The national post is putting out a framework tender for its parcel hubs, and I want us in it with a six-axis handling arm. It lifts trays and sacks between belts and roll cages that stand all round it, with no blind sector. Gripper and load together are 70 kg, centred up to 250 mm in front of the tool flange and 200 mm off its axis. The wrist must get 2.1 m out from the turning axis at any height from 0.5 to 1.8 m, swing a quarter turn fully loaded in 1.5 s, and come back within ±0.3 mm. Plan on 500 a year.

The hubs are fixed. Their steel floor plates have eight M20 threads round one centre, four at 230 x 400 mm and four at 385 x 320. Their grippers fit ISO 9409-1-80-6-M8 and need 24 signal wires and an 8 mm air hose, brought up as far as the elbow. The arm may weigh 750 kg and draw 4.5 kW on average from 400 V three-phase; our cabinet is a separate job. The halls are dusty and unheated, 0 to 40 °C, so IP54. It must still know its position after three months without power. If the control fails, the three big joints have to end on something solid.

Tenders are scored on price and repair. The arm without cabinet has to sell below €30,000. Drivers will ram the wrist, so two of the post's own fitters must be able to swap the front end in half a shift without opening the drives behind it. We're a machine shop with a foundry next door. We can cut and harden gears, but we have no machine to grind teeth, and I won't buy one for this.

**Design reasoning**

**What the corner of the roll cage asks**

The hardest point is 2.1 m out and 1.8 m up. I put the shoulder 320 mm ahead of the turning axis and 540 mm up, so that point is √(1,780² + 1,260²) = 2,181 mm from it. The lower arm is 1,165 mm. The forearm is 1,225 mm, with its axis 235 mm above the elbow's. Together they reach 2,412 mm from the shoulder, so the elbow is still well bent at that corner and the arm can move in any direction there.

The load's centre lies up to √(425² + 200²) = 470 mm from the bend axis, which makes 70 × 9.81 × 0.47 = 323 N m for the bend and roll joints. The flange joint sees 137 N m. Stretched out level, I estimate 4,730 N m at the shoulder and 1,600 N m at the elbow.

**Where the motors ride**

I call the joints S, L, U, R, B and T, from the floor up.

The U motor could stand at the shoulder and work the elbow through a rod. That takes 17 kg off the elbow, or 17 × 9.81 × 1.165 = 194 N m, only 4% of what L can hold. It adds a rod, a crank and their bearings, and it locks near dead centre. The motor therefore rides on the elbow, and U swings 286°.

The motors of B and T could sit at the wrist. Their 13 kg would add 156 N m to U, and their cables would have to run along a turning forearm. I put all three wrist motors behind the elbow. The price is two shafts, one inside the other, down the forearm. The 235 mm offset lifts their gear case over the U reducer.

**Six bought drives**

Each joint has a bought cycloidal reducer, whose main bearings also carry the joint; B has one more bearing on its far side.

| Joint | Total ratio | Rated / peak, N m | Speed, °/s |
|---|---|---|---|
| S | 111 | 2,000 / 4,900 | 180 |
| L | 193 | 4,900 / 11,500 | 123 |
| U | 141 | 1,900 / 4,000 | 160 |
| R | 121 | 408 / 1,000 | 230 |
| B | 114 | 408 / 1,000 | 240 |
| T | 80 | 206 / 510 | 350 |

The motors cover these ratings. L's 35 N m × 193 × 0.8 gives 5,400 N m. T could do with a smaller motor than R and B, but the price target favours one 1.5 kW type at 1,500 a year.

For the quarter turn, the load's inertia is 70 × 3.16² ≈ 700 kg m² and I estimate 660 for the links. With 4,900 N m that gives 3.6 rad/s², so the move takes 2√(1.57 / 3.6) ≈ 1.3 s.

**A full turn with the cables inside**

Cables outside the base would sweep the floor at every turn. The S reducer is therefore hollow, and a 52 mm harness rises through a guard tube of 62 mm bore. The motor stands 125 mm behind the axis and drives through 25 and 75 teeth.

A fixed stop would take its own width out of the 360°. Instead a dog under the turret meets a lever that swings 20° to either side, so the turret makes its full turn first. A proximity switch just past each end cuts the drives. A runaway at full speed carries 1,360 × 3.14² / 2 = 6.7 kJ. The lever is meant to bend, which takes up to 3.5 kJ, and is then replaced. For the other 3.2 kJ the brake's 43 × 111 = 4,770 N m needs 38° of turn, and that room isn't shown. L and U end on polyurethane buffers.

**Iron up to the elbow, aluminium beyond it**

Base, turret, lower arm and elbow casing are ductile iron. The lower arm is a hollow box, 202 × 77 mm at its waist with walls of about 10 mm. L's peak puts about 50 MPa in it. The same box in aluminium would bend 2.4 times as far.

Past the elbow, weight costs torque and energy. A loaded quarter turn puts 3.8 kJ into the arm, or 3 kW over 1.3 s if nothing is recovered, and the supply allows 4.5 kW. Sleeve, forearm and wrist yoke are therefore A356-T6.

The elbow casing can't follow them, because its neck carries the whole forearm. I estimate 80 MPa there at U's peak and up to 150 in one corner. Sand-cast A356-T6 stands only about 60 MPa either way over millions of swings, so that corner could crack and drop the forearm with its load. Ductile iron EN-GJS-500-7 stands about 224 MPa polished, and I reckon 224 × 0.7 = 157 with its cast skin, so a full reversal of U's peak passes by only 7 MPa, on an estimate. At full stretch 1,600 of the 4,000 N m is weight, and the torque swings only between 4,000 and -800 N m, which is 150 to -30 MPa in that corner. Over backward the weight's share reverses too. The casing weighs 43 kg, 27 more than in aluminium, and that costs L 27 × 9.81 × 1.23 = 326 N m.

All seven are sand cast with cores and then machined. At 500 a year patterns are cheap, and cores give the closed hollow shapes. Brackets and covers are laser-cut sheet, which needs no press tools.

**Gears without a tooth grinder**

Spur gears are 16MnCr5, hobbed, case-hardened and tumbled. Hardening moves them, so each pair has 0.08 modules of backlash. At S that is 0.2 mm on a 93.75 mm radius. Through 37 to 1 it becomes 0.17 mm at the flange at full stretch, out of the 0.6 mm that ±0.3 mm spans, before the reducers' share. Mitre gears are worse to correct, so I buy them ground.

The motor pinions slide on to their keys, so no press loads a motor's bearings. The other gears are shrunk or pressed on.

**A front end that comes off**

Both wrist shafts are parted inside the sleeve by splines and loose couplings. Eight M10 screws release forearm and wrist as one unit, while the motors, the gears they drive and the R reducer stay put. None of the robot's own cables crosses the joint.

The inner shaft is 12 mm thick, with a longest free span of 620 mm. It whirls at about 3,800 rpm and runs at 2,740. Over 40 K the aluminium forearm grows 0.3 mm more than the steel tube between its bearings, so the rear bearing slides against wave washers.

**Harness, supply and memory**

The lower arm is cranked 50 mm outward, which leaves the harness room beside the elbow. At L and U the loops bend on radii of 88 and 107 mm, too tight for a 52 mm bundle. There the leads run in three 24 mm sleeves wound once round each other.

Two sockets, air and grease enter on one rear plate, which pulls out 150 mm on service loops. Behind it a 5.2 Ah battery feeds the encoders' turn counters at 1 mA. A second battery socket lets a new pack go in before the old one comes out.

**Building it**

The order is base, S reducer, turret, S motor, L drive, lower arm, then the elbow with its U drive and R reducer. The wrist shafts' rear halves go in from behind, then the motor plate, motors and sleeve. Forearm and wrist are built on the bench and slid on last, before the harness. Dimples across each joint mark its zero.

**Check against the brief**

- Load of 70 kg at the stated offset: not shown yet for L, whose 4,730 of 4,900 N m is too close for an estimate; the stress in the elbow casing's neck is to be measured. B and R hold about 335 of 408 N m, T 137 of 206, U 1,600 of 1,900.
- 2.1 m from 0.5 to 1.8 m up: met, with 2.38 m at the worst height.
- All round: met, 360°.
- Quarter turn in 1.5 s: 1.3 s calculated without friction, to be timed.
- ±0.3 mm: to be tested; the reducers' lost motion comes on top of the gears' and must be asked of their maker.
- 750 kg: met, 677 kg.
- 4.5 kW average, IP54, 0 to 40 °C: to be tested.
- Floor plate, flange, 24 wires and air to the elbow: met, with eight M20 at 230 × 400 and 385 × 320 mm, six M8 on an 80 mm circle, a 24-pole socket and an 8 mm hose.
- Three months without power: met by calculation, 5,200 hours against 2,200.
- Solid stops: fitted on S, L and U, but not shown to hold. S must get the 38° to brake in, or a lower top speed, since a stiffer lever would break the elbow. The buffers of L and U must be sized for the full energy; the runaway is to be tested.
- Front-end swap in half a shift: to be tested.
- €30,000: not costed; the parts list must be priced before the tender. Sand castings, laser-cut sheet, unground spur teeth and shared motors serve it.

Weak spots still open:

- S's main bearings are rated for 15,000 N m of tilt against an estimated 14,000 at L's peak, and R's for 3,600 against 3,470. Both moments must be worked out from the final masses, and larger units bought if they don't hold.
- The harness loops still flex tightly and need a life test. They must grow if the leads' makers ask for larger radii.
- Unground teeth will be louder than ground ones.
- The iron elbow casing leaves L only 170 N m below its rating at full stretch. Weighed parts must bear that out, or L needs a larger reducer.
- The 150 MPa in the corner of the elbow casing's neck is an estimate. Strain gauges must confirm it before the arm is released, or the corner must be thickened.

design.py (build123d, millimetres) builds the pieces and their assembly, and ends with product, the parts list, where each made piece names the folder of its shop programs. Its other words: bodies: what moves as one, the first standing still; joins: how the copies of a body hold; joints: a tree, each at 0 in the pose drawn; stops: copies that meet at the end of a range; loops: pins that close a linkage; couples: gears, screws, belts and cables; followers: pushed along until they touch; cables: drawn only; order: each copy with the way it comes from, and how far; show: about six seconds of the product at work; stands: false if it is held, hung or bolted down; mounted: what a wall, door or bench holds; pushed: stays until it is moved on; part_of: the larger machine; yearly: how many are made in a year; spec: the ratings, loads, sizes and flows of such a product; drives: what moves each axis; tools: tool points with their payload; tolerances: datums, sizes and fits that matter, by piece. Part 1 of 5:

FILE: design.py
import math
from collections import namedtuple
from functools import cache

from build123d import *


# ---------------------------------------------------------------- axes and pose
J2_X, J2_Z, ARM, RISE, FORE, HAND = 320, 540, 1165, 235, 1225, 175
LEAN, PITCH, BEND = 33, 22, 60  # lower arm back from upright, forearm up from level, wrist down from the forearm
RANGES = {"S": (-180, 180), "L": (-90, 135), "U": (-80, 206), "R": (-360, 360), "B": (-125, 125), "T": (-360, 360)}
POSE = {"S": 0, "L": -LEAN, "U": PITCH - LEAN, "R": 0, "B": BEND, "T": 0}

X, Y, Z = Vector(1, 0, 0), Vector(0, 1, 0), Vector(0, 0, 1)
UP, DOWN = (Align.CENTER, Align.CENTER, Align.MIN), (Align.CENTER, Align.CENTER, Align.MAX)


def facing(way, origin, x_dir=None):
    """The plane through origin that looks along way."""
    return Plane(origin, x_dir=x_dir or (Z if abs(way.X) > 0.9 else X), z_dir=way)


def polar(radius, angle):
    return radius * math.cos(math.radians(angle)), radius * math.sin(math.radians(angle))


def ring(radius, count, start=0.0):
    return tuple(polar(radius, start + 360 * k / count) for k in range(count))


def clusters(centres, *rows):
    """Groups of holes round an axis; a row is its radius and its angles from the group's middle."""
    return tuple(polar(radius, centre + a) for centre in centres for radius, angles in rows for a in angles)


def corners(x, y):
    return (x, y), (-x, y), (-x, -y), (x, -y)


def heading(angle, first=X, second=Y):
    """The direction at that angle from first toward second."""
    return first * polar(1, angle)[0] + second * polar(1, angle)[1]


# ---------------------------------------------------------------- screws, holes, keys, gears
THREAD = {3: 0.5, 4: 0.7, 5: 0.8, 6: 1.0, 8: 1.25, 10: 1.5, 12: 1.75, 16: 2.0, 20: 2.5}
CLEAR = {3: 3.4, 4: 4.5, 5: 5.5, 6: 6.6, 8: 9, 10: 11, 12: 13.5, 16: 17.5, 20: 22}
HEAD = {3: (5.5, 2.5), 4: (7, 3), 5: (8.5, 4), 6: (10, 5), 8: (13, 6), 10: (16, 8), 12: (18, 10), 16: (24, 14), 20: (30, 17)}  # ISO 4762 head and key
SINK = {4: 8, 5: 10, 6: 11, 8: 15, 10: 18, 12: 20, 16: 26}
FLAT_HEAD = {4: (8.96, 2.5), 5: (11.2, 3)}  # ISO 10642 head and key
PRESS, SHRINK, PLAY, PILOT_PLAY, LEAD_IN, DRILL_POINT = 0.02, 0.03, 0.04, 0.04, 0.8, 118
EDGE_BREAK = 0.4  # on the cut edges that a hand meets
Holes = namedtuple("Holes", "face spots d depth pitch sink sunk through reamed threaded cone", defaults=(0, 0, 0, True, False, 0, 0))


def tapped(face, spots, size, depth, through=False):
    return Holes(face, spots, size, depth, THREAD[size], through=through)


def cleared(face, spots, size, depth, sunk=0):
    return Holes(face, spots, CLEAR[size], depth, sink=SINK[size] if sunk else 0, sunk=sunk)


def ports(face, spots, depth):
    """Grease ports for DIN 906 M10 x 1 taper plugs."""
    return Holes(face, spots, 10, depth, 1.0, threaded=11)


def zero_mark(way, origin):
    """One of the two dimples that face each other across a joint at its zero. They find the motor's turn, and its absolute encoder the place within it"""
    return Holes(facing(way, origin, Z if abs(way.Z) < 0.5 else X), ((0, 0),), 4, 2, through=False)


Buffer = namedtuple("Buffer", "d height stud length")  # polyurethane on a steel foot with a stud
STOP_BUFFER, REACH_BUFFER, STUD_FOOT = Buffer(40, 15, 8, 14), Buffer(50, 20, 10, 16), 2


def buffer_seat(buffer, way, origin):
    return tapped(facing(way, origin, way.cross(Z).normalized()), ((0, 0),), buffer.stud, buffer.length + 5)


# The pinions slide on to their keys, so that no press loads a motor's bearings: a screw in the shaft's end clamps that of S, and two set screws each of the wrist's.
# Every other gear is shrunk or pressed on, and the fit alone carries its peak torque; so the hollow shafts take smaller keys than solid ones would.
Key = namedtuple("Key", "width height length shaft seat")  # DIN 6885 A; seat: its depth in the shaft
LARGE_KEY, CENTRE_KEY, SMALL_KEY = Key(10, 8, 50, 35, 5), Key(10, 8, 22, 100, 5), Key(6, 6, 20, 22, 3.5)
ROLL_KEY, TUBE_KEY, SHAFT_KEY = Key(6, 6, 12, 50, 3), Key(5, 5, 10, 25, 3), Key(4, 4, 10, 12, 2.5)
KEY_ROOM = 0.3

Gear = namedtuple("Gear", "module teeth width")
# A spur pair has 0.08 modules of backlash, of which pilots, centres and the run-out from hardening take 0.13 mm at worst.
BACKLASH, MITRE_BACKLASH = 0.04, 0.02  # in modules, off each gear of a pair
CENTRE_GEAR, S_PINION = Gear(2.5, 75, 25), Gear(2.5, 25, 28)
WRIST_GEAR, TWIST_GEAR, WRIST_PINION, CROSS_GEAR = Gear(2, 41, 14), Gear(2, 41, 12), Gear(2, 24, 14), Gear(2, 43, 12)
Mitre = namedtuple("Mitre", "module teeth face hub front back key key_at recess")  # front, back: from the apex to the ends of the bore; recess: for a circlip, across and to where
BEND_MITRE, TWIST_MITRE = Mitre(2, 30, 10, 46, 25, 50, TUBE_KEY, 43.5, (35, 37)), Mitre(2, 20, 8, 23, 16, 29, SHAFT_KEY, 23, None)
Spline = namedtuple("Spline", "module teeth length neck_d neck")  # involute, centred on the flanks, cut with a gear hob of 25 degrees, which runs out in the neck
TUBE_SPLINE, SHAFT_SPLINE, SPLINE_ANGLE, SPLINE_CHAMFER, NECK_CORNER = Spline(1, 22, 18, 19.4, 13), Spline(0.5, 21, 12, 9.2, 8), 25, 0.8, 1.5


def centres(a, b):
    return a.module * (a.teeth + b.teeth) / 2


# ---------------------------------------------------------------- bought units
Bearing = namedtuple("Bearing", "bore outside width")
CENTRE_BEARING, YOKE_BEARING = Bearing(80, 100, 10), Bearing(70, 90, 10)
TUBE_BEARING, CROSS_BEARING, TAIL_NEEDLE, NEEDLE_BEARING = Bearing(25, 47, 12), Bearing(12, 28, 8), Bearing(28, 35, 16), Bearing(12, 16, 14)
THRUST_BEARING, THRUST_SHIM, CLIP_SHIM = Bearing(12, 21, 5), Bearing(12.2, 30, 0.5), Bearing(12.2, 18, 1)  # the shims lie on the B gear's face and on the drive shaft's circlip
BEND_SHIM = Bearing(37, 46.9, 1)  # DIN 988, behind the outer ring of the drive tube's front bearing
DECK_SEAL, TUBE_SEAL, YOKE_SEAL, SEAL_GRIP = Bearing(70, 90, 10), Bearing(28, 40, 7), Bearing(75, 90, 8), 0.2  # a seal's rubber skin is so much over its size
Wave = namedtuple("Wave", "bore outside t height")  # a wave washer at its working height; it sits WAVE_SQUEEZE lower
SHAFT_WAVE, TUBE_WAVE, TUBE_WAVES, WAVE_SQUEEZE = Wave(12.2, 18, 0.2, 0.8), Wave(39.2, 46.6, 0.6, 2.2), 3, 0.2
LEVER_SPRING = Wave(20.4, 40, 1, 1.7)  # a disc spring DIN 2093 C 40, 2.3 high when free, at its working height
Clip = namedtuple("Clip", "d t groove slot back lug hole gap land")  # DIN 471 and 472; land: from the ring that it holds to the end of the seat
TUBE_CLIP, SHAFT_CLIP, HOUSING_CLIP = Clip(25, 1.2, 23.9, 1.3, 3, 4.4, 2, 4.2, 4), Clip(12, 1, 11.5, 1.1, 1.8, 3.3, 1.7, 3.3, 2.5), Clip(47, 1.75, 49.5, 1.85, 4.4, 6.4, 2.5, 7.3, 6)


def housing(bearing):
    """The bore into which an outer ring is pressed."""
    return bearing.outside - PRESS


def sliding(bearing):
    """The bore into which an outer ring slides, where it is fitted on its shaft and out of sight."""
    return bearing.outside + PRESS


def wave_gap(wave, count=1):
    """The gap in which so many nested wave washers sit."""
    return wave.height + (count - 1) * wave.t - WAVE_SQUEEZE


# Servo motors: z = 0 is the flange's face, the shaft points to +z.
Motor = namedtuple("Motor", "square flange pilot circle screw stator brake encoder shaft key key_at plug plug_off")
LARGE_MOTOR = Motor(176, 20, 114.3, 200, 12, 110, 85, 35, 79, LARGE_KEY, 45, 38, 0)
SHOULDER_MOTOR, ELBOW_MOTOR = LARGE_MOTOR._replace(stator=140, brake=60), LARGE_MOTOR._replace(stator=90, plug_off=24)
WRIST_MOTOR = Motor(100, 10, 95, 115, 8, 88, 40, 24, 55, SMALL_KEY, 22, 22, 20)
MOTOR_PILOT, MOTOR_SHOULDER, PILOT_LAND, MOTOR_SEAL = 3, 6, 10, (15, 7)  # the shaft's oil seal: how much wider than its journal, and how long
PINION_TAP, PINION_WASHER = tapped(facing(Z, (0, 0, LARGE_MOTOR.shaft)), ((0, 0),), 12, 28), (13, 45, 6)  # DIN 332 DR M12 in the S motor's shaft


def motor_spots(motor):
    return ring(motor.circle / 2, 4, 45)


# Cycloidal reducers: z = 0 is the seat of the case's flange
Reducer = namedtuple("Reducer", "pilot back floor flange_d flange nose_d nose out_d out race bearing journal mouth screw sunk spots out_screw out_spots")  # race, bearing: height and width of a main bearing
S_UNIT = Reducer(310, 48, -34, 366, 24, 312, 48, 280, 54, 10, 16, 110, 112, 12, 0, ring(169, 16, 11.25), 16, clusters((0,), (126, [s * a for s in (1, -1) for a in range(50, 123, 18)])))
L_UNIT = Reducer(284, 47, -41, 336, 30, 284, 75, 236, 87, 14, 20, 56, 60, 12, 13, ring(154, 18, 10), 16, clusters((0, 120, 240), (96, (-34, -17, 0, 17, 34)), (66, (-12.5, 12.5))))
U_UNIT = Reducer(202, 31, -26, 256, 24, 202, 63, 168, 75, 10, 15, 56, 60, 10, 11, ring(115, 16, 11.25), 12, clusters((60, 180, 300), (68, (-38, -19, 0, 19, 38))))
R_UNIT = Reducer(150, 8, 4, 224, 30, 196, 56, 160, 63, 12, 12, 56, 50, 10, None, ring(102, 12, 15), 10, clusters((180,), (62, range(-140, 141, 20))))
B_UNIT = Reducer(68, 4, 4, 159, 20, 130, 50, 112, 56, 6, 8, 32, 52, 6, 0, ring(72.5, 16, 11.25), 6, ring(42, 16))
T_UNIT = Reducer(104, 21, -17, 136, 10, 100, 17, 78, 22, 8, 7, 20, 26, 5, 5.5, ring(60, 8, 22.5), 6, ring(32.5, 12, 15))
S_INPUT_BORE = 74  # the case's mouth bares the whole back of this input, which stands on an anvil while its gear and bearing go on; the guard tube's flange closes it
GREASE_WAY, GREASE_WAY_OFF, GREASE_ROOM = 8, 10, 3  # three ways through each carrier, so far outside its input's journal, with a flat room at each end

# The harness, and the saddles that clamp it on its rubber wraps
HARNESS_D, WRAP_D, SADDLE_RISE, SADDLE_WIDTH, SADDLE_PITCH, SADDLE_T = 52, 55, 26.5, 30, 72, 3
STRAND_D, STRANDS = 24, 3  # the thinner sleeves into which it parts where it flexes
SADDLE_SPOTS = (0, SADDLE_PITCH / 2), (0, -SADDLE_PITCH / 2)

# ---------------------------------------------------------------- base
FOOT, DRUM_R, DRUM_TOP, DRUM_WALL, SEAT_RING, DRAFT, BASE_PARTING = 30, 191, 198, 14, 30, 1.5, 3
FOOT_CORNER = (192, 100), (222, 128), (222, 190), (182, 229), (90, 229), (68, 208)
ANCHORS = corners(115, 200) + corners(192.5, 160)
RIB_ANGLE, RIB_WIDTH, RIB_FOOT, RIB_TOP = 46, 28, 214, 182
BOX_BACK, BOX_FRONT, BOX_WIDTH, BOX_TOP, BOX_WALL, NECK_WIDTH, NECK_TOP = -395, -245, 256, 208, 14, 176, 160
WINDOW, WINDOW_Z, BOX_ROOF, BASE_SADDLE_X = (196, 146), 104, 186, -196
STOP_X, STOP_SEAT, STOP_LEVER, STOP_SWING = -338, 218, (148, 36, 26), 20
STOP_PIN, STOP_PIN_THREAD, LEVER_PLAY = (20, 40), (16, 22), wave_gap(LEVER_SPRING)  # its shoulder is sunk in the base
STOP_BLOCK, STOP_BLOCK_AT, STOP_SQUEEZE = (46, 44, 253), 80, 0.3
# The lever's flank covers an overrun switch at SWITCH_SWING, which it reaches a degree beyond the range of S
SWITCH, SWITCH_GAP, SWITCH_AT, SWITCH_SWING = (12, 50), 2, 45, 18.5
DOG_X, DOG_TOP, DOG_SLEEVE, DOG_SPIGOT = 208, 258, (40, 42, 13), (32, 30)  # the sleeve: diameter, length, sinking
PANEL, PANEL_T, GASKET_T, LIMITER = (236, 192), 4, 2.5, (6.4, 12, 1.6)  # washers in its holes let the foam be squeezed by a third
PANEL_SPOTS, EARTH_AT, EARTH_STUD, EARTH_BOSS = corners(85, 107) + ((85, 0), (-85, 0)), (-56, -26), (-350, 78), (26, 214)
SOCKETS, SOCKET_CUT, SOCKET_SPOTS = ((0, 12), (0, -64)), (112, 35), corners(65, 16)  # size 24B bulkhead housings
AIR_AT, GREASE_AT, BOARD_AT, BOARD, BOARD_SPOTS, STANDOFF = (-28, 60), (-56, 78), (30, 68), (76, 44, 1.6), corners(33, 17), 8
BOARD_SOCKETS = {"BATTERY": (-20, 10), "SPARE": (-20, -6), "ENCODERS": (20, 10)}
GREASE_INLET, LOCK_WASHER = (-92, 42), (6.4, 11, 0.7)
CELL_AT, CELL, CELL_EARS = (24, -26), (18, 54, 30), ((0, 33), (0, -33))
GUARD_D, GUARD_BORE, GUARD_TOP, GUARD_FLANGE, GUARD_SPOTS = 70, 62, 398, (138, 6), ring(62, 6, 0)

BASE_UNDERSIDE = facing(-Z, (0, 0, 0))
BASE_SEAT = tapped(facing(Z, (0, 0, DRUM_TOP)), S_UNIT.spots, 12, SEAT_RING, True)
BASE_ANCHORS = cleared(facing(Z, (0, 0, FOOT)), ANCHORS, 20, FOOT)
PIN_SUNK = STOP_PIN[1] - STOP_LEVER[2] - LEVER_PLAY
BASE_PIN_SEAT = Holes(facing(Z, (0, 0, STOP_SEAT)), ((STOP_X, 0),), STOP_PIN[0], PIN_SUNK)
BASE_PIVOT = tapped(BASE_PIN_SEAT.face.offset(-PIN_SUNK), BASE_PIN_SEAT.spots, STOP_PIN_THREAD[0], STOP_PIN_THREAD[1] + 6)
STOP_REACH = STOP_LEVER[1] / 2 + STOP_BUFFER.height - STOP_SQUEEZE
BASE_BUFFERS = [buffer_seat(STOP_BUFFER, heading(DRAFT, heading(s * (STOP_SWING - 90)), Z),
                            Vector(STOP_X, 0, STOP_SEAT + STOP_LEVER[2] / 2) + heading(s * STOP_SWING) * STOP_BLOCK_AT + heading(s * (STOP_SWING + 90)) * STOP_REACH) for s in (1, -1)]
BASE_EARTH = tapped(facing(Z, (0, 0, EARTH_BOSS[1])), (EARTH_STUD,), 6, EARTH_BOSS[1] - BOX_ROOF, True)
BASE_EARTH_WAY = Holes(BASE_EARTH.face, BASE_EARTH.spots, CLEAR[6], 17, through=False)  # for the screw's plain shank
SWITCH_SPOTS = tuple(tuple(Vector(STOP_X, 0) + heading(s * SWITCH_SWING) * SWITCH_AT + heading(s * (SWITCH_SWING + 90)) * STOP_LEVER[1] / 2)[:2] for s in (1, -1))
BASE_SWITCHES = Holes(facing(Z, (0, 0, BOX_TOP)), SWITCH_SPOTS, SWITCH[0], BOX_TOP - BOX_ROOF, 1.0)
BASE_MARK = zero_mark(Y, (0, DRUM_R - 5, DRUM_TOP - 8))
BASE_SADDLE = tapped(facing(-Z, (BASE_SADDLE_X, 0, 0)), SADDLE_SPOTS, 5, BOX_WALL, True)
BASE_PANEL = tapped(facing(-X, (BOX_BACK, 0, WINDOW_Z)), PANEL_SPOTS, 6, 16)

# ---------------------------------------------------------------- turret
TURRET_SEAT = DRUM_TOP + S_UNIT.out
DISC_R, DISC_Z, DECK_R, DECK_Z, HUB_R, HUB_TOP, CHAMBER_R, CHAMBER_TOP = 215, (258, 290), 143, 325, 111, 388, 99, 370
CENTRE_GEAR_Z, S_MOTOR_X, S_MOTOR_Z, PEDESTAL_Z = 335, -centres(CENTRE_GEAR, S_PINION), 455, 384
CENTRE_BEARING_Z, S_PINION_Z = CENTRE_GEAR_Z + CENTRE_GEAR.width + 2, CENTRE_GEAR_Z - 2
WELL_FLOOR, WELL_R = 311, 72  # the pedestal is cored down past the pinion's screw, and out into its corners
LUG_X, LUG_Y, LUG_Z, LUG, LUG_COVER_T, LUG_PITCH = 105, 247, 301, (36, 70), 3, 40
SHOULDER_R, SHOULDER_Y, SHOULDER_WALL = 168, -75, 25
WEB_Y, EYE_AT, EYE_R, CREST = (-60, -22), (312, 740), 28, ((384, 738), (456, 668), (484, 556))
KEEL = (96, 80, 296, 388, 3), (135, 128, 266, 400, 2.4), (180, 122, 262, 410, 2.4), (230, 94, 274, 420, 2.6), (290, 64, 306, 430, 3), (350, 44, 346, 440, 3)  # x, half width, bottom, top, fullness
KEEL_ROOM = (152, -92, 80, 294, 372, 2.4), (190, -92, 80, 286, 380, 2.4), (230, -70, 62, 296, 384, 2.6), (290, -42, 36, 326, 368, 3), (322, -28, 22, 348, 374, 3)  # x, y and z limits, fullness
KEEL_MOUTH, KEEL_MOUTH_D = facing(Y, (195, 40, 328)), 44
# Backward the arm lands flat on a buffer block, which a ledge bears; forward a buffer on the arm's dog meets the chin under the shoulder. Each acts OVERRUN beyond the range.
OVERRUN, BUFFER, BUFFER_FOOT, BUFFER_AT, BUFFER_TILT = 2, (98, 46, 30), 8, (186, -147, 362), -7
LEDGE, CHIN_Y, CHIN_BACK = ((25, 0), (25, -24), (-37, -52), (-87, -52), (-87, 0)), (-114, -10), ((226, 302), (226, 380))  # the ledge: outward from the block's middle, and up
REACH_DOG, REACH_DOG_R, REACH_DOG_ANGLE, REACH_DOG_Z = (52, 40), 199, 35, 66  # on the arm's inner face
SADDLE_PAD, SADDLE_PAD_AT = (112, 34), (-24, -175, 304)

TURRET_BOLTS = Holes(facing(Z, (0, 0, DECK_Z)), S_UNIT.out_spots, CLEAR[16], DECK_Z - TURRET_SEAT, sink=SINK[16], sunk=2)
TURRET_TOOLING = Holes(facing(Z, (0, 0, DECK_Z)), ((-150, 100), (-150, -100), (-60, 185), (60, -185), (136, 138)), 9, 70)  # for the fixture
TURRET_S_MOTOR = tapped(facing(Z, (S_MOTOR_X, 0, S_MOTOR_Z)), motor_spots(LARGE_MOTOR), 12, 28)
TURRET_CASE = tapped(facing(-Y, (J2_X, SHOULDER_Y, J2_Z)), L_UNIT.spots, 12, 34)
TURRET_L_MOTOR = tapped(facing(Y, (J2_X, 0, J2_Z)), motor_spots(LARGE_MOTOR), 12, SHOULDER_WALL, True)
TURRET_L_PORTS = ports(facing(Y, (J2_X, -3, J2_Z)), ((116, 0), (0, -116)), SHOULDER_WALL - 3)
TURRET_S_PORT = ports(facing(Z, (0, 0, HUB_TOP)), ((10, 76), (10, -76)), HUB_TOP - CHAMBER_TOP)
TURRET_PEDESTAL_PORT = ports(facing(-Y, (S_MOTOR_X + 10, -LARGE_MOTOR.square / 2, 402)), ((0, 0),), 30)
TURRET_BUFFER = tapped(facing(heading(BUFFER_TILT + 90, X, Z), BUFFER_AT, heading(BUFFER_TILT, X, Z)), ((-30, 0), (30, 0)), 8, 20)
TURRET_MARKS = zero_mark(Y, (0, DISC_R, sum(DISC_Z) / 2)), zero_mark(X, (J2_X + SHOULDER_R, SHOULDER_Y + 9, J2_Z))
TURRET_PADS = [tapped(facing(Z, Vector(SADDLE_PAD_AT).rotate(Axis.Z, turn), X.rotate(Axis.Z, turn)), ((-38, -4), (-4, -4)), 8, 18) for turn in (0, 180)]
TURRET_DOG_SEAT = Holes(facing(-Z, (DOG_X, 0, DOG_TOP)), ((0, 0),), *DOG_SPIGOT, through=False, cone=DOG_SPIGOT[0] + 2 * LEAD_IN)
TURRET_DOG = tapped(facing(-Z, (DOG_X, 0, DOG_TOP + DOG_SPIGOT[1])), ((0, 0),), 12, 26)
TURRET_LUGS = [tapped(facing(Y * s, (x, s * LUG_Y, LUG_Z)), ((0, LUG_PITCH / 2), (0, -LUG_PITCH / 2)), 8, 18) for s in (-1, 1) for x in (-LUG_X, LUG_X)]

# ---------------------------------------------------------------- lower arm: x along it, z outward from the robot's middle plane
FOOT_R, HEAD_R, WAIST, FOOT_SWEEP, HEAD_SWEEP = 165, 122, 101, 3200, 640
ARM_IN, ARM_PARTING, ARM_OUT, ARM_WALL, ARM_EDGES, SKIRT_IN = 119, 175, 196, 10, (5, 20), 110
CRANK, CRANK_X = 50, (330, 840)  # the head stands further out than the foot, so that the harness passes between arm and elbow casing
HEAD_IN, HEAD_OUT, ELBOW_Y = ARM_IN + CRANK, ARM_OUT + CRANK, -140
FOOT_SEAT, HEAD_SEAT = L_UNIT.out - SHOULDER_Y, U_UNIT.out - ELBOW_Y
CORE_HOLES, CORE_HOLE_D, ARM_ROOM, ARM_BOSS = (405, 800), 52, (162, 1046), (-52, 26, 7)  # the boss beside each hole: across, diameter, height
PLATE_AT, PLATE, PLATE_T, PLATE_RISE, PLATE_SPOTS = (214, 957), (197, 170), 5, 8, corners(76, 42)
ARM_LUGS = (232, 136), (977, 119), (222, -124)
HEAD_COVER, HEAD_COVER_SPOTS, HEAD_PORT = (176, 3), ring(72, 3), (30, 0)
ELBOW_DOG, ELBOW_DOG_R = (44, 40), 158  # on the arm's inner face, with a buffer on each flank


def cranked(x):
    """How much further out than at its foot the arm lies at x: two arcs, from one level to the other."""
    half = (CRANK_X[1] - CRANK_X[0]) / 2
    radius, run = (half ** 2 + CRANK ** 2 / 4) / CRANK, max(half - abs(x - CRANK_X[0] - half), 0)
    rise = radius - math.sqrt(radius ** 2 - run ** 2)
    return rise if x < CRANK_X[0] + half else CRANK - rise


def dog_flank(buffer, middle, angle, width, z):
    """The seat of a buffer on the drafted flank of a dog whose root is at middle."""
    return buffer_seat(buffer, heading(-DRAFT, heading(angle), Z), middle + heading(angle) * (width / 2 - (middle.Z - z) * math.tan(math.radians(DRAFT))) + Z * (z - middle.Z))


REACH_DOG_AT = heading(-REACH_DOG_ANGLE) * REACH_DOG_R + heading(90 - REACH_DOG_ANGLE) * REACH_DOG[1] / 2 + Z * (ARM_IN + ARM_WALL)
ELBOW_DOG_AT = Vector(ARM - ELBOW_DOG_R, 0, HEAD_IN + ARM_WALL)
ARM_REACH_BUFFER = dog_flank(REACH_BUFFER, REACH_DOG_AT, -90 - REACH_DOG_ANGLE, REACH_DOG[1], REACH_DOG_Z + REACH_BUFFER.d / 2 + 1)
ARM_ELBOW_BUFFERS = [dog_flank(STOP_BUFFER, ELBOW_DOG_AT, angle, ELBOW_DOG[1], -ELBOW_Y + 2) for angle in (90, -90)]
ARM_FOOT = cleared(facing(Z, (0, 0, ARM_OUT)), L_UNIT.out_spots, 16, ARM_OUT - FOOT_SEAT, 16)._replace(cone=SINK[16] + 2 * EDGE_BREAK)
HEAD_FLOOR = facing(Z, (ARM, 0, HEAD_OUT - HEAD_COVER[1]))
ARM_HEAD = cleared(HEAD_FLOOR, U_UNIT.out_spots, 12, HEAD_FLOOR.origin.Z - HEAD_SEAT, 12.5)
ARM_COVER = tapped(HEAD_FLOOR, HEAD_COVER_SPOTS, 4, 11)
ARM_PORTS = ports(ARM_FOOT.face, ((-42, 0),), 30), ports(HEAD_FLOOR, (HEAD_PORT,), 24)
ARM_PLATES = [tapped(facing(Z, (x, 0, ARM_OUT + cranked(x) + PLATE_RISE)), PLATE_SPOTS, 6, 14) for x in PLATE_AT]
ARM_MARKS = zero_mark(-Y, (0, 2 - FOOT_R, SKIRT_IN + 7)), zero_mark(Y, (ARM, HEAD_R, HEAD_IN + 10))

# ---------------------------------------------------------------- elbow casing: origin on the U axis, x along the forearm
CASE_X, CASE_WIDTH, CASE_Z, CASE_WALL, CASE_FLOOR = (62, 142), 210, (134, 385), 12, 115
CASE_NECK_WALL, CASE_ROOM_CORNER = 23, 20  # the gear case's lower wall and the one over the cheek bring the forearm's moment into the neck
CARRIER_PAD, CARRIER_HOLE, CARRIER_WASHER = (146, 114), 90, (10.5, 20, 2)  # the milled pad under the carrier's screws, across and where; the R gear passes the hole
ROLL_SEAT, COLLAR_R, COLLAR_X = 195, 114, 163
RING_R, CASING_PARTING, RING_END, U_MOTOR_Y, U_MOTOR_WALL = 133, -58, -46, -30, 30
CHEEK_Y, CHEEK_BACK, GUSSET_Z, STOP_LUG = -100, 66, 96, (176, -163)  # the lug that the arm's buffers meet: radius, and how far out
LUG_WALL, LUG_FLOOR = 20, -84  # of its pocket
SHIELD, SHIELD_Y, SHIELD_T = ((168, 140), (176, 40), (104, -52)), 72, 13
SHIELD_ROOT = (128, 134), (178, 78), (170, 134)  # the fillet that joins the shield to the gusset, below the R reducer's case
MOTOR_PLATE_T, WRIST_ANGLE = 18, 126.87  # the 3-4-5 triangle puts the lower motors 52 to each side and 39 down
WRIST_MOTOR_X = CASE_X[0] - MOTOR_PLATE_T
WRIST_AXES = {"R": (0, 90), "B": (-WRIST_ANGLE, 180), "T": (WRIST_ANGLE, 90)}  # each motor's angle from the top, and the way its plugs look
GEAR_X = {"T": 64, "B": 82, "R": 98}
PLATE_BOLTS = (27, 94), (27, -94), (129, 84), (129, -84), (-90, 76), (-90, -76), (139, 0), (-90, 0)
PLATE_DOWELS = (78, 95), (78, -95)
STRAP_Y, STRAP_Z, STRAP_X, STRAP_WIDTH = -108, (212, 312), (92, 128), 26
TOP_LUGS = (92, -80, 410), (126, 20, 416)

CASING_CASE = tapped(facing(-Y, (0, ELBOW_Y, 0)), U_UNIT.spots, 10, 27)
CASING_U_MOTOR = tapped(facing(Y, (0, U_MOTOR_Y, 0)), motor_spots(ELBOW_MOTOR), 12, 26)
CASING_TOOLING = Holes(facing(-Y, (0, LUG_FLOOR, 0)), ((128, 80), (144, 48)), 9, RING_END - 2 - LUG_FLOOR)  # for the fixture
CASING_CARRIER = cleared(facing(-X, (CARRIER_PAD[1], 0, RISE)), R_UNIT.out_spots, 10, ROLL_SEAT - R_UNIT.out - CARRIER_PAD[1])
CASING_PLATE = tapped(facing(-X, (CASE_X[0], 0, RISE)), PLATE_BOLTS, 8, 22)
CASING_DOWELS = Holes(facing(-X, (CASE_X[0], 0, RISE)), PLATE_DOWELS, 6, 12, through=False, reamed=True)
CASING_R_PORTS = ports(facing(X, (CASE_X[1], 0, RISE)), ((120, 52), (120, -52)), CASE_X[1] - CASE_FLOOR)
CASING_R_DRAIN = ports(facing(Y, (84, CASE_WIDTH / 2, RISE - 56)), ((0, 0),), CASE_WALL + 1)
CASING_U_PORT = ports(facing(Y, (0, RING_END, 0)), ((-97, 0),), U_MOTOR_WALL + RING_END - U_MOTOR_Y)
CASING_MARKS = zero_mark(-X, (2 - RING_R, ELBOW_Y + 10, 0)), zero_mark(Y, (COLLAR_X - 8, COLLAR_R, RISE))
CASING_STRAPS = tapped(facing(-Y, (0, STRAP_Y, 0)), tuple((x, z) for x in STRAP_X for z in STRAP_Z), 5, 13)
CASING_GUARD = tapped(facing(Y, (0, CASE_WIDTH / 2 + 3, 0)), ((128, -150), (128, -182)), 6, 14)
CASING_USER = tapped(facing(Y, (0, CASE_WIDTH / 2 + 3, 0)), ((128, -318), (128, -350)), 6, 14)

# ---------------------------------------------------------------- sleeve (z along it from the R reducer) and forearm (origin at the wrist centre)
SLEEVE, SLEEVE_R, SLEEVE_WALL, SLEEVE_FLANGE, SLEEVE_SPIGOT, SLEEVE_LIP = 295, 84, 9, (116, 16), 112, 32
SLEEVE_BOSSES, SLEEVE_BOSS = (SLEEVE - 36, SLEEVE - 12), (16, 7)  # two on its top: across, and how high
ROOT_X = ROLL_SEAT + SLEEVE - FORE
ROOT_R, ROOT_LENGTH, ROOT_BORE, ROOT_SPIGOT, ROOT_CIRCLE, CONE_LENGTH, NECK_R, NECK_WALL = 82, 100, 53, 6, 69, 135, 51, 11
ROOT_SPOTS = ring(ROOT_CIRCLE, 8, 22.5)
NECK = (-250, 51, 51, 51), (-205, 51, 51, 51), (-160, 49, 46, 50), (-115, 43, 40, 47), (-70, 38, 38, 41), (-25, 35, 38, 37)  # x, near side, far side, half height
WRIST_R, WRIST_FRONT, WRIST_FAR, BEND_SEAT, BEND_FLANGE, WRIST_BORE, CARTRIDGE_D = 50, 37, 40, -46, 10, 68, 44
FIN_X, BOSS_X = -442, -233
TUBE_BEARING_X, MITRE_WAY = -BEND_MITRE.back - 2, (52, 17)  # the bore round the mitre's hub
FRONT_SHOULDER_X = TUBE_BEARING_X - TUBE_BEARING.width - BEND_SHIM.width

SLEEVE_BOLTS = cleared(facing(Z, (0, 0, SLEEVE_FLANGE[1])), R_UNIT.spots, 10, SLEEVE_FLANGE[1])
SLEEVE_TAPS = tapped(facing(Z, (0, 0, SLEEVE)), ROOT_SPOTS, 10, 26)
FOREARM_BOLTS = cleared(facing(X, (ROOT_X + ROOT_LENGTH, 0, 0)), ROOT_SPOTS, 10, ROOT_LENGTH)
FOREARM_CASE = tapped(facing(-Y, (0, BEND_SEAT, 0)), B_UNIT.spots, 6, 16)
CARTRIDGE_SPOTS, CROSS_SPOTS = ring(28.5, 4, 45), ring(26.5, 3, 60)
FOREARM_CARTRIDGE = tapped(facing(Y, (0, WRIST_FAR, 0)), CARTRIDGE_SPOTS, 5, 12)
FOREARM_PORTS = [ports(facing(Z * s, (0, 0, s * (WRIST_R + 1))), ((0, 0),), 20) for s in (1, -1)]
SLEEVE_MARK, FOREARM_MARK = zero_mark(-Y, (0, -SLEEVE_FLANGE[0], SLEEVE_FLANGE[1] / 2)), zero_mark(-Y, (NECK[3][0], -NECK[3][1], 0))

# The drive of B is a tube, and that of T a shaft inside it. Each is parted in the sleeve by splines and a coupling, so that forearm and wrist come off as one when the forearm's screws are out
TUBE_D, TUBE_BORE, TUBE_LAND, SHAFT_D, SHAFT_CHAMFER, TUBE_CHAMFER, SEAL_RAMP = 28, 14.6, 24.9, 12, 0.5, 0.3, (0.5, 1.5)
TUBE_JOURNAL, NEEDLE_SEAT = TUBE_BEARING.bore + 0.01, NEEDLE_BEARING.outside - 0.01  # k5; the top of N6, since a gear's fit closes the seat under it by 0.01
TUBE_COUPLING, SHAFT_COUPLING, SPLINE_GAP = (32, 125, 3), (18, 44, 2), 3  # across, length and the depth of its mouths; each floats between two circlips
# Wave washers behind the root bearing pull the drive tube on to its front bearing with 300 N, as the mitres' thrust does; the root bearing's outer ring slides as the arm warms.
# Each shaft lies between two thrust bearings on its tube's ends, kept seated by a wave washer.
ROOT_BEARING_X, ROOT_BEARING_SEAT = ROOT_X - ROOT_SPIGOT, TUBE_BEARING.width + wave_gap(TUBE_WAVE, TUBE_WAVES)
TUBE_END, SHAFT_END = (spline.length + spline.neck + clip.land for spline, clip in ((TUBE_SPLINE, TUBE_CLIP), (SHAFT_SPLINE, SHAFT_CLIP)))  # from the splined end to what the circlip holds
TUBE_X = ROOT_BEARING_X - TUBE_END, -TWIST_MITRE.back - THRUST_BEARING.width
SHAFT_X = TUBE_X[0] - THRUST_BEARING.width - wave_gap(SHAFT_WAVE) - CLIP_SHIM.width - SHAFT_END, -TWIST_MITRE.front
TAIL_SHAFT_X = GEAR_X["B"] - FORE - THRUST_SHIM.width - THRUST_BEARING.width - wave_gap(SHAFT_WAVE) - TWIST_GEAR.width, SHAFT_X[0] - SPLINE_GAP
TAIL_TUBE_X = GEAR_X["B"] - FORE, TAIL_SHAFT_X[1] - SHAFT_END - THRUST_BEARING.width
# Needle bearings in each tube, from its splined end and from its gear's end. The inner one of a pair steadies the overhung gear, and leaves the drive shaft a span of 620, which whirls at 3800 rpm, against 2740.
TUBE_NEEDLES, TAIL_NEEDLES = ((2,), (2, 98)), ((2,), (2, 48))
NEEDLE_DRILL = 15.5, 0.6  # across, and how much deeper than the reamed seat
# The tail tube runs in a needle bearing in the R reducer's input, clear of the R gear's fit, and is located by a ball bearing in a housing on the reducer's back.
TAIL_NEEDLE_X, R_INPUT_BORE, HOUSING_X = 118, 32, ROLL_SEAT + R_UNIT.back
HOUSING_FLANGE, HOUSING_HUB, HOUSING_LIP = (84, 8), 60, (34, 3)
HOUSING_BOLTS = cleared(facing(Z, (0, 0, HOUSING_FLANGE[1])), ring(36, 4, 45), 5, HOUSING_FLANGE[1])

# ---------------------------------------------------------------- wrist yoke: origin at the wrist centre, x toward the flange
YOKE_R, YOKE_Y, YOKE_BORE, NOSE_X, NOSE_R = 100, (-88, -49), 164, 138, 69
BELL = (6, 108), (70, 83), (128, NOSE_R)  # x and radius of the flare from the drum to the nose
NOSE_BAND, NOSE_BOSS = ((96, 70), (100, 75), (116, 74), (120, 68)), (108, 20, 86)  # x and radius of the band round the nose; the boss on it: x, across, top
BRIDGE = (57, 0), (62, 17), (160, 113)
FAR_Y, FAR_R, FAR_FLOOR, FAR_ROOM = (44, 88), 62, 66, 47
FAR_RIB = (-30, 52), (8, 82), (112, 67), (112, 52)
CROSS_X, CROSS_FLANGE, CROSS_SEAT, CROSS_START = centres(CROSS_GEAR, CROSS_GEAR), 64, FAR_FLOOR - 8, TWIST_MITRE.front
DOME_CIRCLE, DOME_FLOAT = (YOKE_R + YOKE_BORE / 2) / 2, 0.4  # the yoke floats on the dome's spigot until its far bearing has centred it
DOME_TOP, DOME_FLAT, DOME_RIM, DOME_SPOTS = 116, 54, 7, ring(DOME_CIRCLE, 12, 15)
COVER_T, COVER_SPOTS = 5, (*(polar(52, a) for a in (90, 150, 210, 270)), *((CROSS_X + polar(52, a)[0], polar(52, a)[1]) for a in (-90, -42, 42, 90)))
TOOL_D, TOOL_PILOT, TOOL_RECESS, TOOL_CIRCLE, TOOL_SKIRT = 110, (100, 6), 50, 80, 26  # ISO 9409-1-80-6-M8
TOOL_T = HAND - NOSE_X - T_UNIT.out

YOKE_DOME = tapped(facing(-Y, (0, YOKE_Y[0], 0)), DOME_SPOTS, 6, 18)
YOKE_CASE = tapped(facing(X, (NOSE_X, 0, 0)), T_UNIT.spots, 5, 15)
YOKE_COVER = tapped(facing(Y, (0, FAR_Y[1], 0)), COVER_SPOTS, 4, 11)
YOKE_CROSS = tapped(facing(Y, (CROSS_X, CROSS_SEAT, 0)), CROSS_SPOTS, 4, 11)
YOKE_PORTS = ports(facing(-Y, (108, -NOSE_R - 7, 0)), ((0, 0),), 54), ports(facing(-Z, (CROSS_X / 2, (FAR_FLOOR + FAR_Y[1]) / 2, -FAR_R)), ((0, 0),), FAR_R - FAR_ROOM)
YOKE_TOOLING = Holes(YOKE_DOME.face, (polar(DOME_CIRCLE, 150), polar(DOME_CIRCLE, 210)), 6.6, YOKE_Y[1] - YOKE_Y[0])
YOKE_MARKS = zero_mark(-X, (-YOKE_R, YOKE_Y[1] - 7, 0)), zero_mark(Z, (NOSE_X - 6, 0, NOSE_R))
DOME_INNER = cleared(facing(Z, (0, 0, DOME_TOP)), B_UNIT.out_spots, 6, DOME_TOP + BEND_SEAT - B_UNIT.out, 6.5)
DOME_OUTER = cleared(facing(Z, (0, 0, DOME_TOP)), DOME_SPOTS, 6, DOME_TOP + YOKE_Y[0], 22)
DOME_PORT = ports(facing(Z, (0, 0, DOME_TOP)), ((0, 0),), DOME_INNER.depth)
TOOL_BOLTS = cleared(facing(Z, (0, 0, TOOL_T)), T_UNIT.out_spots, 6, TOOL_T, 6.5)
TOOL_TAPS = tapped(facing(Z, (0, 0, TOOL_T)), ring(TOOL_CIRCLE / 2, 6, 30), 8, TOOL_T, True)
TOOL_PIN = Holes(facing(Z, (0, 0, TOOL_T)), ((TOOL_CIRCLE / 2, 0),), 8, TOOL_T, reamed=True)
TOOL_MARK = zero_mark(X, (TOOL_D / 2, 0, TOOL_T - TOOL_SKIRT + 7))
IDLER_BOLTS = cleared(facing(Z, (0, 0, FAR_FLOOR)), CARTRIDGE_SPOTS, 5, FAR_FLOOR - WRIST_FAR, 9)
CROSS_BOLTS = cleared(facing(Z, (0, 0, FAR_FLOOR)), CROSS_SPOTS, 4, FAR_FLOOR - CROSS_SEAT, 4.2)
CARTRIDGE_START, CROSS_GEAR_Y, YOKE_BEARING_Y = TWIST_MITRE.back + 1, FAR_FLOOR + 2, FAR_FLOOR - YOKE_BEARING.width - 1
YOKE_SEAL_Y = YOKE_BEARING_Y - 1 - YOKE_SEAL.width
CROSS_SPACER = FAR_FLOOR - CARTRIDGE_START - 2 * CROSS_BEARING.width  # between a cartridge's inner rings

# ---------------------------------------------------------------- harness fittings
BRACKET_T, BRACKET_R = 5, 8


def turned_spots(spots, centre, angle):
    return tuple((centre[0] + polar(x, angle)[0] - polar(y, angle)[1], centre[1] + polar(x, angle)[1] + polar(y, angle)[0]) for x, y in spots)


# A bracket lies on z = 0 and is first folded at x = 0. outline: its first leg; legs: flat length and turn of the others;
# span: their extent in y; holes: (leg, spots from that leg's start, diameter, pitch and, if there is one, the countersink).
Bracket = namedtuple("Bracket", "t outline span legs holes")
TURRET_CLAMP, ELBOW_CLAMP, USER_CLAMP, STRAP_FOLD = ((52, 76), 90), ((53, 322), 102), ((-44, -10), 0), 14
TURRET_FOLD = 23  # outward from the pad's middle: the saddle stands outside the arm's sweep
TURRET_BRACKET = Bracket(BRACKET_T, ((0, 106), (-38, 106), (-38, -52), (-7, -52), (-7, 46), (0, 46)), (46, 106), ((96, 90),),
                         ((0, tuple((-y - TURRET_FOLD, x) for x, y in TURRET_PADS[0].spots), CLEAR[8], 0), (1, turned_spots(SADDLE_SPOTS, *TURRET_CLAMP), 5, THREAD[5])))
FORK = [(x, z + s * STRAP_WIDTH / 2) for z in STRAP_Z[::-1] for x, s in ((-24, 1), (-128, 1), (-128, -1), (-24, -1))]
ELBOW_BRACKET = Bracket(BRACKET_T, ((0, 374), (-24, 374), *FORK[:-1], (-8, FORK[-1][1]), (-8, 270), (0, 270)), (270, 374), ((33, 90), (115, -90)),
                        ((0, tuple((STRAP_FOLD - x, z) for x, z in CASING_STRAPS.spots), CLEAR[5], 0, FLAT_HEAD[5][0]), (2, turned_spots(SADDLE_SPOTS, *ELBOW_CLAMP), 5, THREAD[5])))
GUARD_FOLD, GUARD_TILT, USER_FOLD = (170, 140), 13, 402
PLUG_GUARD = Bracket(3, ((0, -164), (0, 0), (-20, 0), (-34, 46), (-62, 46), (-58, -14), (-22, -14), (-22, -164)), (-164, 0), ((56, -90),),
                     ((0, turned_spots([(x - GUARD_FOLD[0], -y - GUARD_FOLD[1]) for x, y in CASING_GUARD.spots], (0, 0), GUARD_TILT), CLEAR[6], 0),))
USER_BRACKET = Bracket(BRACKET_T, ((0, 142), (-98, 142), (-98, 72), (-62, 20), (-62, -56), (-26, -56), (-26, 72), (0, 72)), (72, 142), ((60, 90),),
                       ((0, tuple((-y - USER_FOLD, x) for x, y in CASING_USER.spots), CLEAR[6], 0), (1, ((37, 122),), 20.5, 0), (1, ((37, 90),), 14.5, 0),
                        (0, turned_spots(SADDLE_SPOTS, *USER_CLAMP), 5, THREAD[5])))


# ================================================================ features that the pieces share
def drill(*groups):
    """Cuts groups of holes into the part that is being built."""
    for holes in groups:
        with Locations(holes.face), Locations(*holes.spots):
            Cylinder(holes.d / 2, holes.threaded or holes.depth, align=DOWN, mode=Mode.SUBTRACT)
            if holes.threaded:
                Cylinder((holes.d - holes.pitch) / 2, holes.depth, align=DOWN, mode=Mode.SUBTRACT)
            if holes.sunk:
                Cylinder(holes.sink / 2, holes.sunk, align=DOWN, mode=Mode.SUBTRACT)
            if holes.cone:
                Cone(1, holes.cone / 2, holes.cone / 2 - 1, align=DOWN, mode=Mode.SUBTRACT)


def section(profile):
    """Half of a round part's section, from points (radius, z)."""
    with BuildSketch(Plane.XZ) as half:
        with BuildLine():
            Polyline(*profile, close=True)
        make_face()
    return half.sketch


def boss(face, d, height, mode=Mode.ADD):
    """A cylinder that stands on face, or goes into it if height is negative."""
    with Locations(face):
        Cylinder(d / 2, abs(height), align=UP if height > 0 else DOWN, mode=mode)


def seat(face, d, depth):
    """A bore into face, with its lead-in."""
    boss(face, d, -depth, Mode.SUBTRACT)
    with Locations(face):
        Cone(d / 2 - 1, d / 2 + LEAD_IN, 1 + LEAD_IN, align=DOWN, mode=Mode.SUBTRACT)


def rims(part, *faces):
    """The outlines of a part's flat faces that lie in those planes."""
    return [face.outer_wire() for plane in faces for face in part.faces().filter_by(plane) if abs(plane.to_local_coords(face.center()).Z) < 0.01]


def break_rims(part, *faces):
    chamfer([edge for rim in rims(part, *faces) for edge in rim.edges()], EDGE_BREAK)


def oval(x, y0, y1, z0, z1, fullness):
    """A section across X between those limits: fullness 2 is an ellipse, 5 nearly square."""
    bulge = lambda v: math.copysign(abs(v) ** (2 / fullness), v)
    points = [(x, (y0 + y1 + (y1 - y0) * bulge(c)) / 2, (z0 + z1 + (z1 - z0) * bulge(s)) / 2) for c, s in ring(1, 16, 11.25)]
    return Face(Wire(Edge.make_spline([Vector(p) for p in points], periodic=True, parameters=list(range(17)))))


# ================================================================ castings; stock is left on the faces that are machined
def foot_outline():
    half = [*FOOT_CORNER, *((-x, y) for x, y in FOOT_CORNER[::-1])]
    return half + [(-x, -y) for x, y in half]

def base_skin(stock=0):
    slope = math.tan(math.radians(DRAFT))
    with BuildPart() as base:
        with BuildSketch(Plane.XY.offset(-BASE_PARTING)) as foot:
            Polygon(*foot_outline(), align=None)
            fillet(foot.vertices(), 20)
        extrude(amount=FOOT + BASE_PARTING, taper=DRAFT)
        fillet(base.faces().sort_by(Axis.Z)[-1].edges(), 5)
        revolve(section([(0, FOOT - 8), (DRUM_R - 1, FOOT - 8), (DRUM_R - 1, FOOT), (DRUM_R - 1 - (DRUM_TOP + stock - FOOT) * slope, DRUM_TOP + stock), (0, DRUM_TOP + stock)]), Axis.Z)
        for angle in (RIB_ANGLE, 180 - RIB_ANGLE, 180 + RIB_ANGLE, -RIB_ANGLE):
            add(Rot(0, 0, angle) * base_rib())
        with BuildSketch(Plane.XY.offset(-BASE_PARTING)) as box:
            with Locations(((BOX_BACK + BOX_FRONT) / 2 - 10, 0)):
                Rectangle(BOX_FRONT - BOX_BACK + 20, BOX_WIDTH)
            chamfer(box.vertices().group_by(Axis.X)[-1], 22)
            fillet(box.vertices(), 8)
        extrude(amount=BOX_TOP + BASE_PARTING, taper=DRAFT)
        fillet(base.faces().sort_by(Axis.Z)[-1].edges(), 6)
        with BuildSketch(Plane.XY.offset(-BASE_PARTING)):
            with Locations((BOX_FRONT + 45, 0)):
                Rectangle(130, NECK_WIDTH)
        extrude(amount=NECK_TOP + BASE_PARTING, taper=DRAFT)
        split(bisect_by=Plane.YZ.offset(BOX_BACK), keep=Keep.TOP)
        split(bisect_by=Plane.XY.offset(-stock), keep=Keep.TOP)
        for (x, y), (d, top) in (((STOP_X, 0), (48, STOP_SEAT)), (EARTH_STUD, EARTH_BOSS)):
            with Locations((x, y, BOX_TOP - 2)):
                Cone(d / 2, d / 2 - (top + stock - BOX_TOP + 2) * 0.1, top + stock - BOX_TOP + 2, align=UP)
        for buffer in BASE_BUFFERS:
            root = buffer.face.origin + buffer.face.z_dir.cross(buffer.face.x_dir) * (buffer.face.origin.Z - BOX_TOP + 4) / math.cos(math.radians(DRAFT))
            with BuildSketch(Plane(root, x_dir=buffer.face.x_dir)):
                RectangleRounded(*STOP_BLOCK[:2], 3, align=(Align.CENTER, Align.MAX))
            extrude(amount=STOP_BLOCK[2] - root.Z, taper=DRAFT)
    return base.part


@cache
def base_rib():
    with BuildPart() as rib:
        for z, reach, width in ((FOOT - 6, RIB_FOOT, RIB_WIDTH), (RIB_TOP - 14, RIB_FOOT - 11, RIB_WIDTH - 8), (RIB_TOP, RIB_FOOT - 25, RIB_WIDTH - 12)):
            with BuildSketch(Plane.XY.offset(z)):
                with Locations(((reach + 170) / 2, 0)):
                    RectangleRounded(reach - 170, width, 6)
        loft(ruled=True)
    return rib.part


def base_room(stock=0, prints=0):
    """What the base's core leaves open."""
    inner, pilot, under, top = DRUM_R - DRUM_WALL, S_UNIT.pilot / 2, DRUM_TOP - SEAT_RING, DRUM_TOP + stock + prints
    bore = pilot - stock
    with BuildPart() as room:
        revolve(section([(0, -stock - prints), (inner, -stock - prints), (inner, under), (pilot + 3, under), (pilot + 3, under + 8), (bore, under + 8), (bore, top), (0, top)]), Axis.Z)
        for x0, x1, width, z0, z1 in ((BOX_BACK + 20, BOX_FRONT - 24, BOX_WIDTH - 2 * BOX_WALL - 6, BOX_WALL, BOX_ROOF),
                                      (BOX_FRONT - 30, -120, NECK_WIDTH - 2 * BOX_WALL - 8, BOX_WALL, NECK_TOP - BOX_WALL - 8),
                                      (BOX_BACK - prints, BOX_BACK + 22, WINDOW[0], WINDOW_Z - WINDOW[1] / 2, WINDOW_Z + WINDOW[1] / 2)):
            with BuildSketch(Plane.YZ.offset(x0)):
                with Locations((0, (z0 + z1) / 2)):
                    RectangleRounded(width, z1 - z0, 10)
            extrude(amount=x1 - x0)
        with Locations((STOP_X, 0, BOX_ROOF)):
            Cone(17, 21, 20, align=DOWN, mode=Mode.SUBTRACT)
    return room.part


@cache
def make_base():
    with BuildPart() as base:
        add(base_skin())
        break_rims(base, BASE_UNDERSIDE, BASE_SEAT.face, BASE_PIN_SEAT.face, BASE_EARTH.face)
        add(base_room(), mode=Mode.SUBTRACT)
        seat(BASE_SEAT.face, S_UNIT.pilot, 2)
        seat(BASE_PIN_SEAT.face.shift_origin((STOP_X, 0, STOP_SEAT)), STOP_PIN[0], PIN_SUNK)
        drill(BASE_SEAT, BASE_ANCHORS, BASE_PIVOT, BASE_SADDLE, BASE_PANEL, BASE_EARTH_WAY, BASE_EARTH, BASE_SWITCHES, BASE_MARK, *BASE_BUFFERS)
    return base.part


def chin_face():
    """The two ends, as x and z, of the face that the arm's buffer meets."""
    dog = 90 - RANGES["L"][1] - OVERRUN - REACH_DOG_ANGLE
    ends = [heading(dog) * (REACH_DOG_R + s * (REACH_BUFFER.d / 2 + 2)) + heading(dog - 90) * (REACH_BUFFER.height - 1) for s in (1, -1.2)]
    return [(J2_X + end.X, J2_Z + end.Y) for end in ends]


def turret_chin():
    with BuildPart() as chin:
        with BuildSketch(facing(-Y, (0, CHIN_Y[1], 0))) as side:
            Polygon(*CHIN_BACK[::-1], *chin_face(), align=None)
            fillet(side.vertices().filter_by(lambda v: v.X > J2_X).sort_by(Axis.Y)[0], 6)
        extrude(amount=CHIN_Y[1] - CHIN_Y[0])
        fillet(chin.faces().sort_by(Axis.Y)[0].edges(), 4)
    return chin.part


def turret_ledge():
    with BuildPart() as ledge:
        with BuildSketch(Plane(BUFFER_AT, x_dir=-Y, z_dir=-TURRET_BUFFER.face.x_dir)) as end:
            Polygon(*LEDGE[::-1], align=None)
            fillet(end.vertices().filter_by(lambda v: v.X > LEDGE[-1][0] + 1 and v.Y < -1), 22)
        extrude(amount=BUFFER[0] / 2 + 3, both=True)
        fillet([edge for face in ledge.faces().filter_by(Axis((0, 0, 0), TURRET_BUFFER.face.x_dir)) for edge in face.edges() if TURRET_BUFFER.face.to_local_coords(edge @ 0.5).Z < -1 and (edge @ 0.5).Y < CHIN_Y[0] + 50], 8)
    return ledge.part


def turret_skin(stock=0):
    shoulder, top = facing(-Y, (J2_X, SHOULDER_Y, J2_Z)), facing(Z, (S_MOTOR_X, 0, S_MOTOR_Z))
    square, far = LARGE_MOTOR.square, TURRET_L_MOTOR.face
    with BuildPart() as turret:
        # disc, deck and hub
        with BuildSketch(Plane.XZ) as half:
            Polygon((0, TURRET_SEAT + 2), (DECK_R + 7, TURRET_SEAT + 2), (DECK_R + 10, DISC_Z[0] + 10), (DISC_R - 28, DISC_Z[0] + 8), (DISC_R - 22, DISC_Z[0]), (DISC_R, DISC_Z[0]), (DISC_R, DISC_Z[1]),
                    (DECK_R + 10, DISC_Z[1] + 10), (DECK_R, DECK_Z), (HUB_R, DECK_Z), (HUB_R - 2, HUB_TOP), (0, HUB_TOP), align=None)
            fillet(half.vertices().filter_by(lambda v: v.X > DISC_R - 1 or v.X > 1 and v.Y > HUB_TOP - 1), 9)
        revolve(axis=Axis.Z)
        # keel and web up to the shoulder
        loft([oval(x, -w, w * 0.9, z0, z1, n) for x, w, z0, z1, n in KEEL])
        with BuildSketch(facing(-Y, (0, WEB_Y[1], 0))):
            Polygon((84, 330), (230, 290), (J2_X + 70, J2_Z - 140), (J2_X, J2_Z), (J2_X - 138, J2_Z + 84), (84, 400), align=None)
        extrude(amount=WEB_Y[1] - WEB_Y[0])
        add([turret_chin(), turret_ledge()])
        boss(shoulder, 2 * SHOULDER_R + 10, 90, Mode.SUBTRACT)
        boss(far.offset(-3), 2 * SHOULDER_R - 60, 120, Mode.SUBTRACT)
        with Locations(shoulder):
            add(shoulder_drum(stock))
        with BuildSketch(far.offset(-4)):
            RectangleRounded(square + 4, square + 4, 16)
        extrude(amount=4 + stock)
        # crest with the lifting eye
        with BuildSketch(facing(-Y, (0, -5, 0))):
            with BuildLine():
                crest = ThreePointArc(*CREST)
                Polyline(crest @ 1, (J2_X + 110, J2_Z + 50), (EYE_AT[0] - EYE_R - 12, J2_Z + SHOULDER_R - 22), (EYE_AT[0] - EYE_R + 2, EYE_AT[1]), (EYE_AT[0] + 10, EYE_AT[1] + EYE_R - 4), crest @ 0)
            make_face()
            with Locations(EYE_AT):
                Circle(EYE_R)
                Circle(10, mode=Mode.SUBTRACT)
        extrude(amount=22)
        # pedestal of the S motor
        for z, shift, length, width in ((DISC_Z[1] - 8, 12, 124, 124), (332, 12, 124, 124), (PEDESTAL_Z, 0, square, square), (S_MOTOR_Z + stock, 0, square - 3, square - 3)):
            with BuildSketch(Plane.XY.offset(z)):
                with Locations((S_MOTOR_X + shift, 0)):
                    RectangleRounded(length, width, 22)
        loft(ruled=True)
        # transport lugs and pads
        for lug in TURRET_LUGS:
            with BuildSketch(lug.face):
                SlotOverall(LUG[1], LUG[0], rotation=90)
            extrude(amount=-96)
        for pad in TURRET_PADS:
            with BuildSketch(pad.face.offset(stock)):
                RectangleRounded(*SADDLE_PAD, 6)
            extrude(amount=-26 - stock)
        with Locations((DOG_X, 0, DOG_TOP - stock)):
            Cone(DOG_SPIGOT[0] / 2 + 11, DOG_SPIGOT[0] / 2 + 15, 34 + stock, align=UP)
        with Locations((0, 0, TURRET_SEAT - 4 - stock)):
            Cone(DECK_R + 6.5, DECK_R + 7.5, 10 + stock, align=UP)
    return turret.part


def centre_room(stock=0):
    """The centre gear's chamber, with the seats of the S reducer's output, the centre bearing and the deck seal"""
    bearing, seal, z, top = sliding(CENTRE_BEARING) / 2 - stock, housing(DECK_SEAL) / 2 - stock, CENTRE_BEARING_Z, CENTRE_BEARING_Z + CENTRE_BEARING.width + 1
    with BuildPart() as room:
        revolve(section([(0, 240), (S_UNIT.out_d / 2 - stock, 240), (S_UNIT.out_d / 2 - stock, TURRET_SEAT - stock), (CHAMBER_R + 4, TURRET_SEAT - stock), (CHAMBER_R, DECK_Z), (CHAMBER_R, CHAMBER_TOP - 5),
                         (CHAMBER_R - 5, CHAMBER_TOP), (62, CHAMBER_TOP), (62, z - stock), (bearing, z - stock), (bearing, top - stock), (seal, top - stock), (seal, top + DECK_SEAL.width - stock),
                         (GUARD_D / 2 + 3, top + DECK_SEAL.width - stock), (GUARD_D / 2 + 3, HUB_TOP + 1), (0, HUB_TOP + 1)]), Axis.Z)
    return room.part


def keel_room():
    """It opens to the far side, and leaves a boss over the dog"""
    with BuildPart() as room:
        loft([oval(*row) for row in KEEL_ROOM])
        boss(KEEL_MOUTH, KEEL_MOUTH_D, 100)
        with Locations((DOG_X, 0, DOG_TOP + 10)):
            Cone(DOG_SPIGOT[0] / 2 + 17, DOG_SPIGOT[0] / 2 + 4, 56, align=UP, mode=Mode.SUBTRACT)
    return room.part


def turret_rooms(stock=0):
    return [centre_room(stock), Pos(S_MOTOR_X, 0) * pedestal_room(stock), TURRET_CASE.face * shoulder_room(stock), keel_room()]


def shoulder_drum(stock):
    with BuildPart() as drum:
        with Locations((0, 0, stock)):
            Cylinder(SHOULDER_R, -SHOULDER_Y - 3 + stock, align=DOWN)
        fillet(drum.edges().sort_by(Axis.Z)[0], 12)
    return drum.part


def pocket(pilot, seat_depth, depth, wall, motor, stock):
    """A reducer's pocket from z = 0 down, and through the wall behind it the pilot of its motor."""
    r, hole, back = pilot / 2, motor.pilot / 2, -depth - wall
    with BuildPart() as room:
        revolve(section([(0, 10), (r - stock, 10), (r - stock, -seat_depth), (r + 2, -seat_depth), (r + 2, 2 - depth), (r, -depth), (hole + 3, -depth), (hole + 3, back + PILOT_LAND),
                         (hole - stock, back + PILOT_LAND), (hole - stock, back - 10), (0, back - 10)]), Axis.Z)
    return room.part


def shoulder_room(stock):
    return pocket(L_UNIT.pilot, 18, -SHOULDER_Y - SHOULDER_WALL, SHOULDER_WALL, LARGE_MOTOR, stock)


def pedestal_room(stock):
    pilot, z = LARGE_MOTOR.pilot / 2 - stock, S_MOTOR_Z - MOTOR_PILOT - 1 + stock
    with BuildPart() as room:
        revolve(section([(0, WELL_FLOOR), (30, WELL_FLOOR), (37, DECK_Z + 6), (40, 362), (WELL_R, 392), (WELL_R, S_MOTOR_Z - 28), (42, S_MOTOR_Z - 20), (42, z), (pilot, z), (pilot, S_MOTOR_Z + 10), (0, S_MOTOR_Z + 10)]), Axis.Z)
    return room.part


@cache
def make_turret():
    with BuildPart() as turret:
        add(turret_skin())
        break_rims(turret, TURRET_L_MOTOR.face, TURRET_PADS[0].face)
        add(turret_rooms(), mode=Mode.SUBTRACT)
        seat(facing(-Z, (0, 0, CENTRE_BEARING_Z)), sliding(CENTRE_BEARING), 2)
        with Locations(TURRET_DOG.face):
            Cone(0, DOG_SPIGOT[0] / 2, DOG_SPIGOT[0] / 2 / math.tan(math.radians(DRILL_POINT / 2)), align=DOWN, mode=Mode.SUBTRACT)
        seat(TURRET_CASE.face, L_UNIT.pilot, 2)
        seat(TURRET_L_MOTOR.face, LARGE_MOTOR.pilot, 2)
        seat(TURRET_S_MOTOR.face, LARGE_MOTOR.pilot, 2)
        seat(facing(-Z, (0, 0, TURRET_SEAT - 4)), S_UNIT.out_d, 2)
        drill(TURRET_BOLTS, TURRET_TOOLING, TURRET_S_MOTOR, TURRET_CASE, TURRET_L_MOTOR, TURRET_L_PORTS, TURRET_S_PORT, TURRET_PEDESTAL_PORT, TURRET_BUFFER, TURRET_DOG_SEAT, TURRET_DOG, *TURRET_PADS, *TURRET_LUGS, *TURRET_MARKS)
    return turret.part
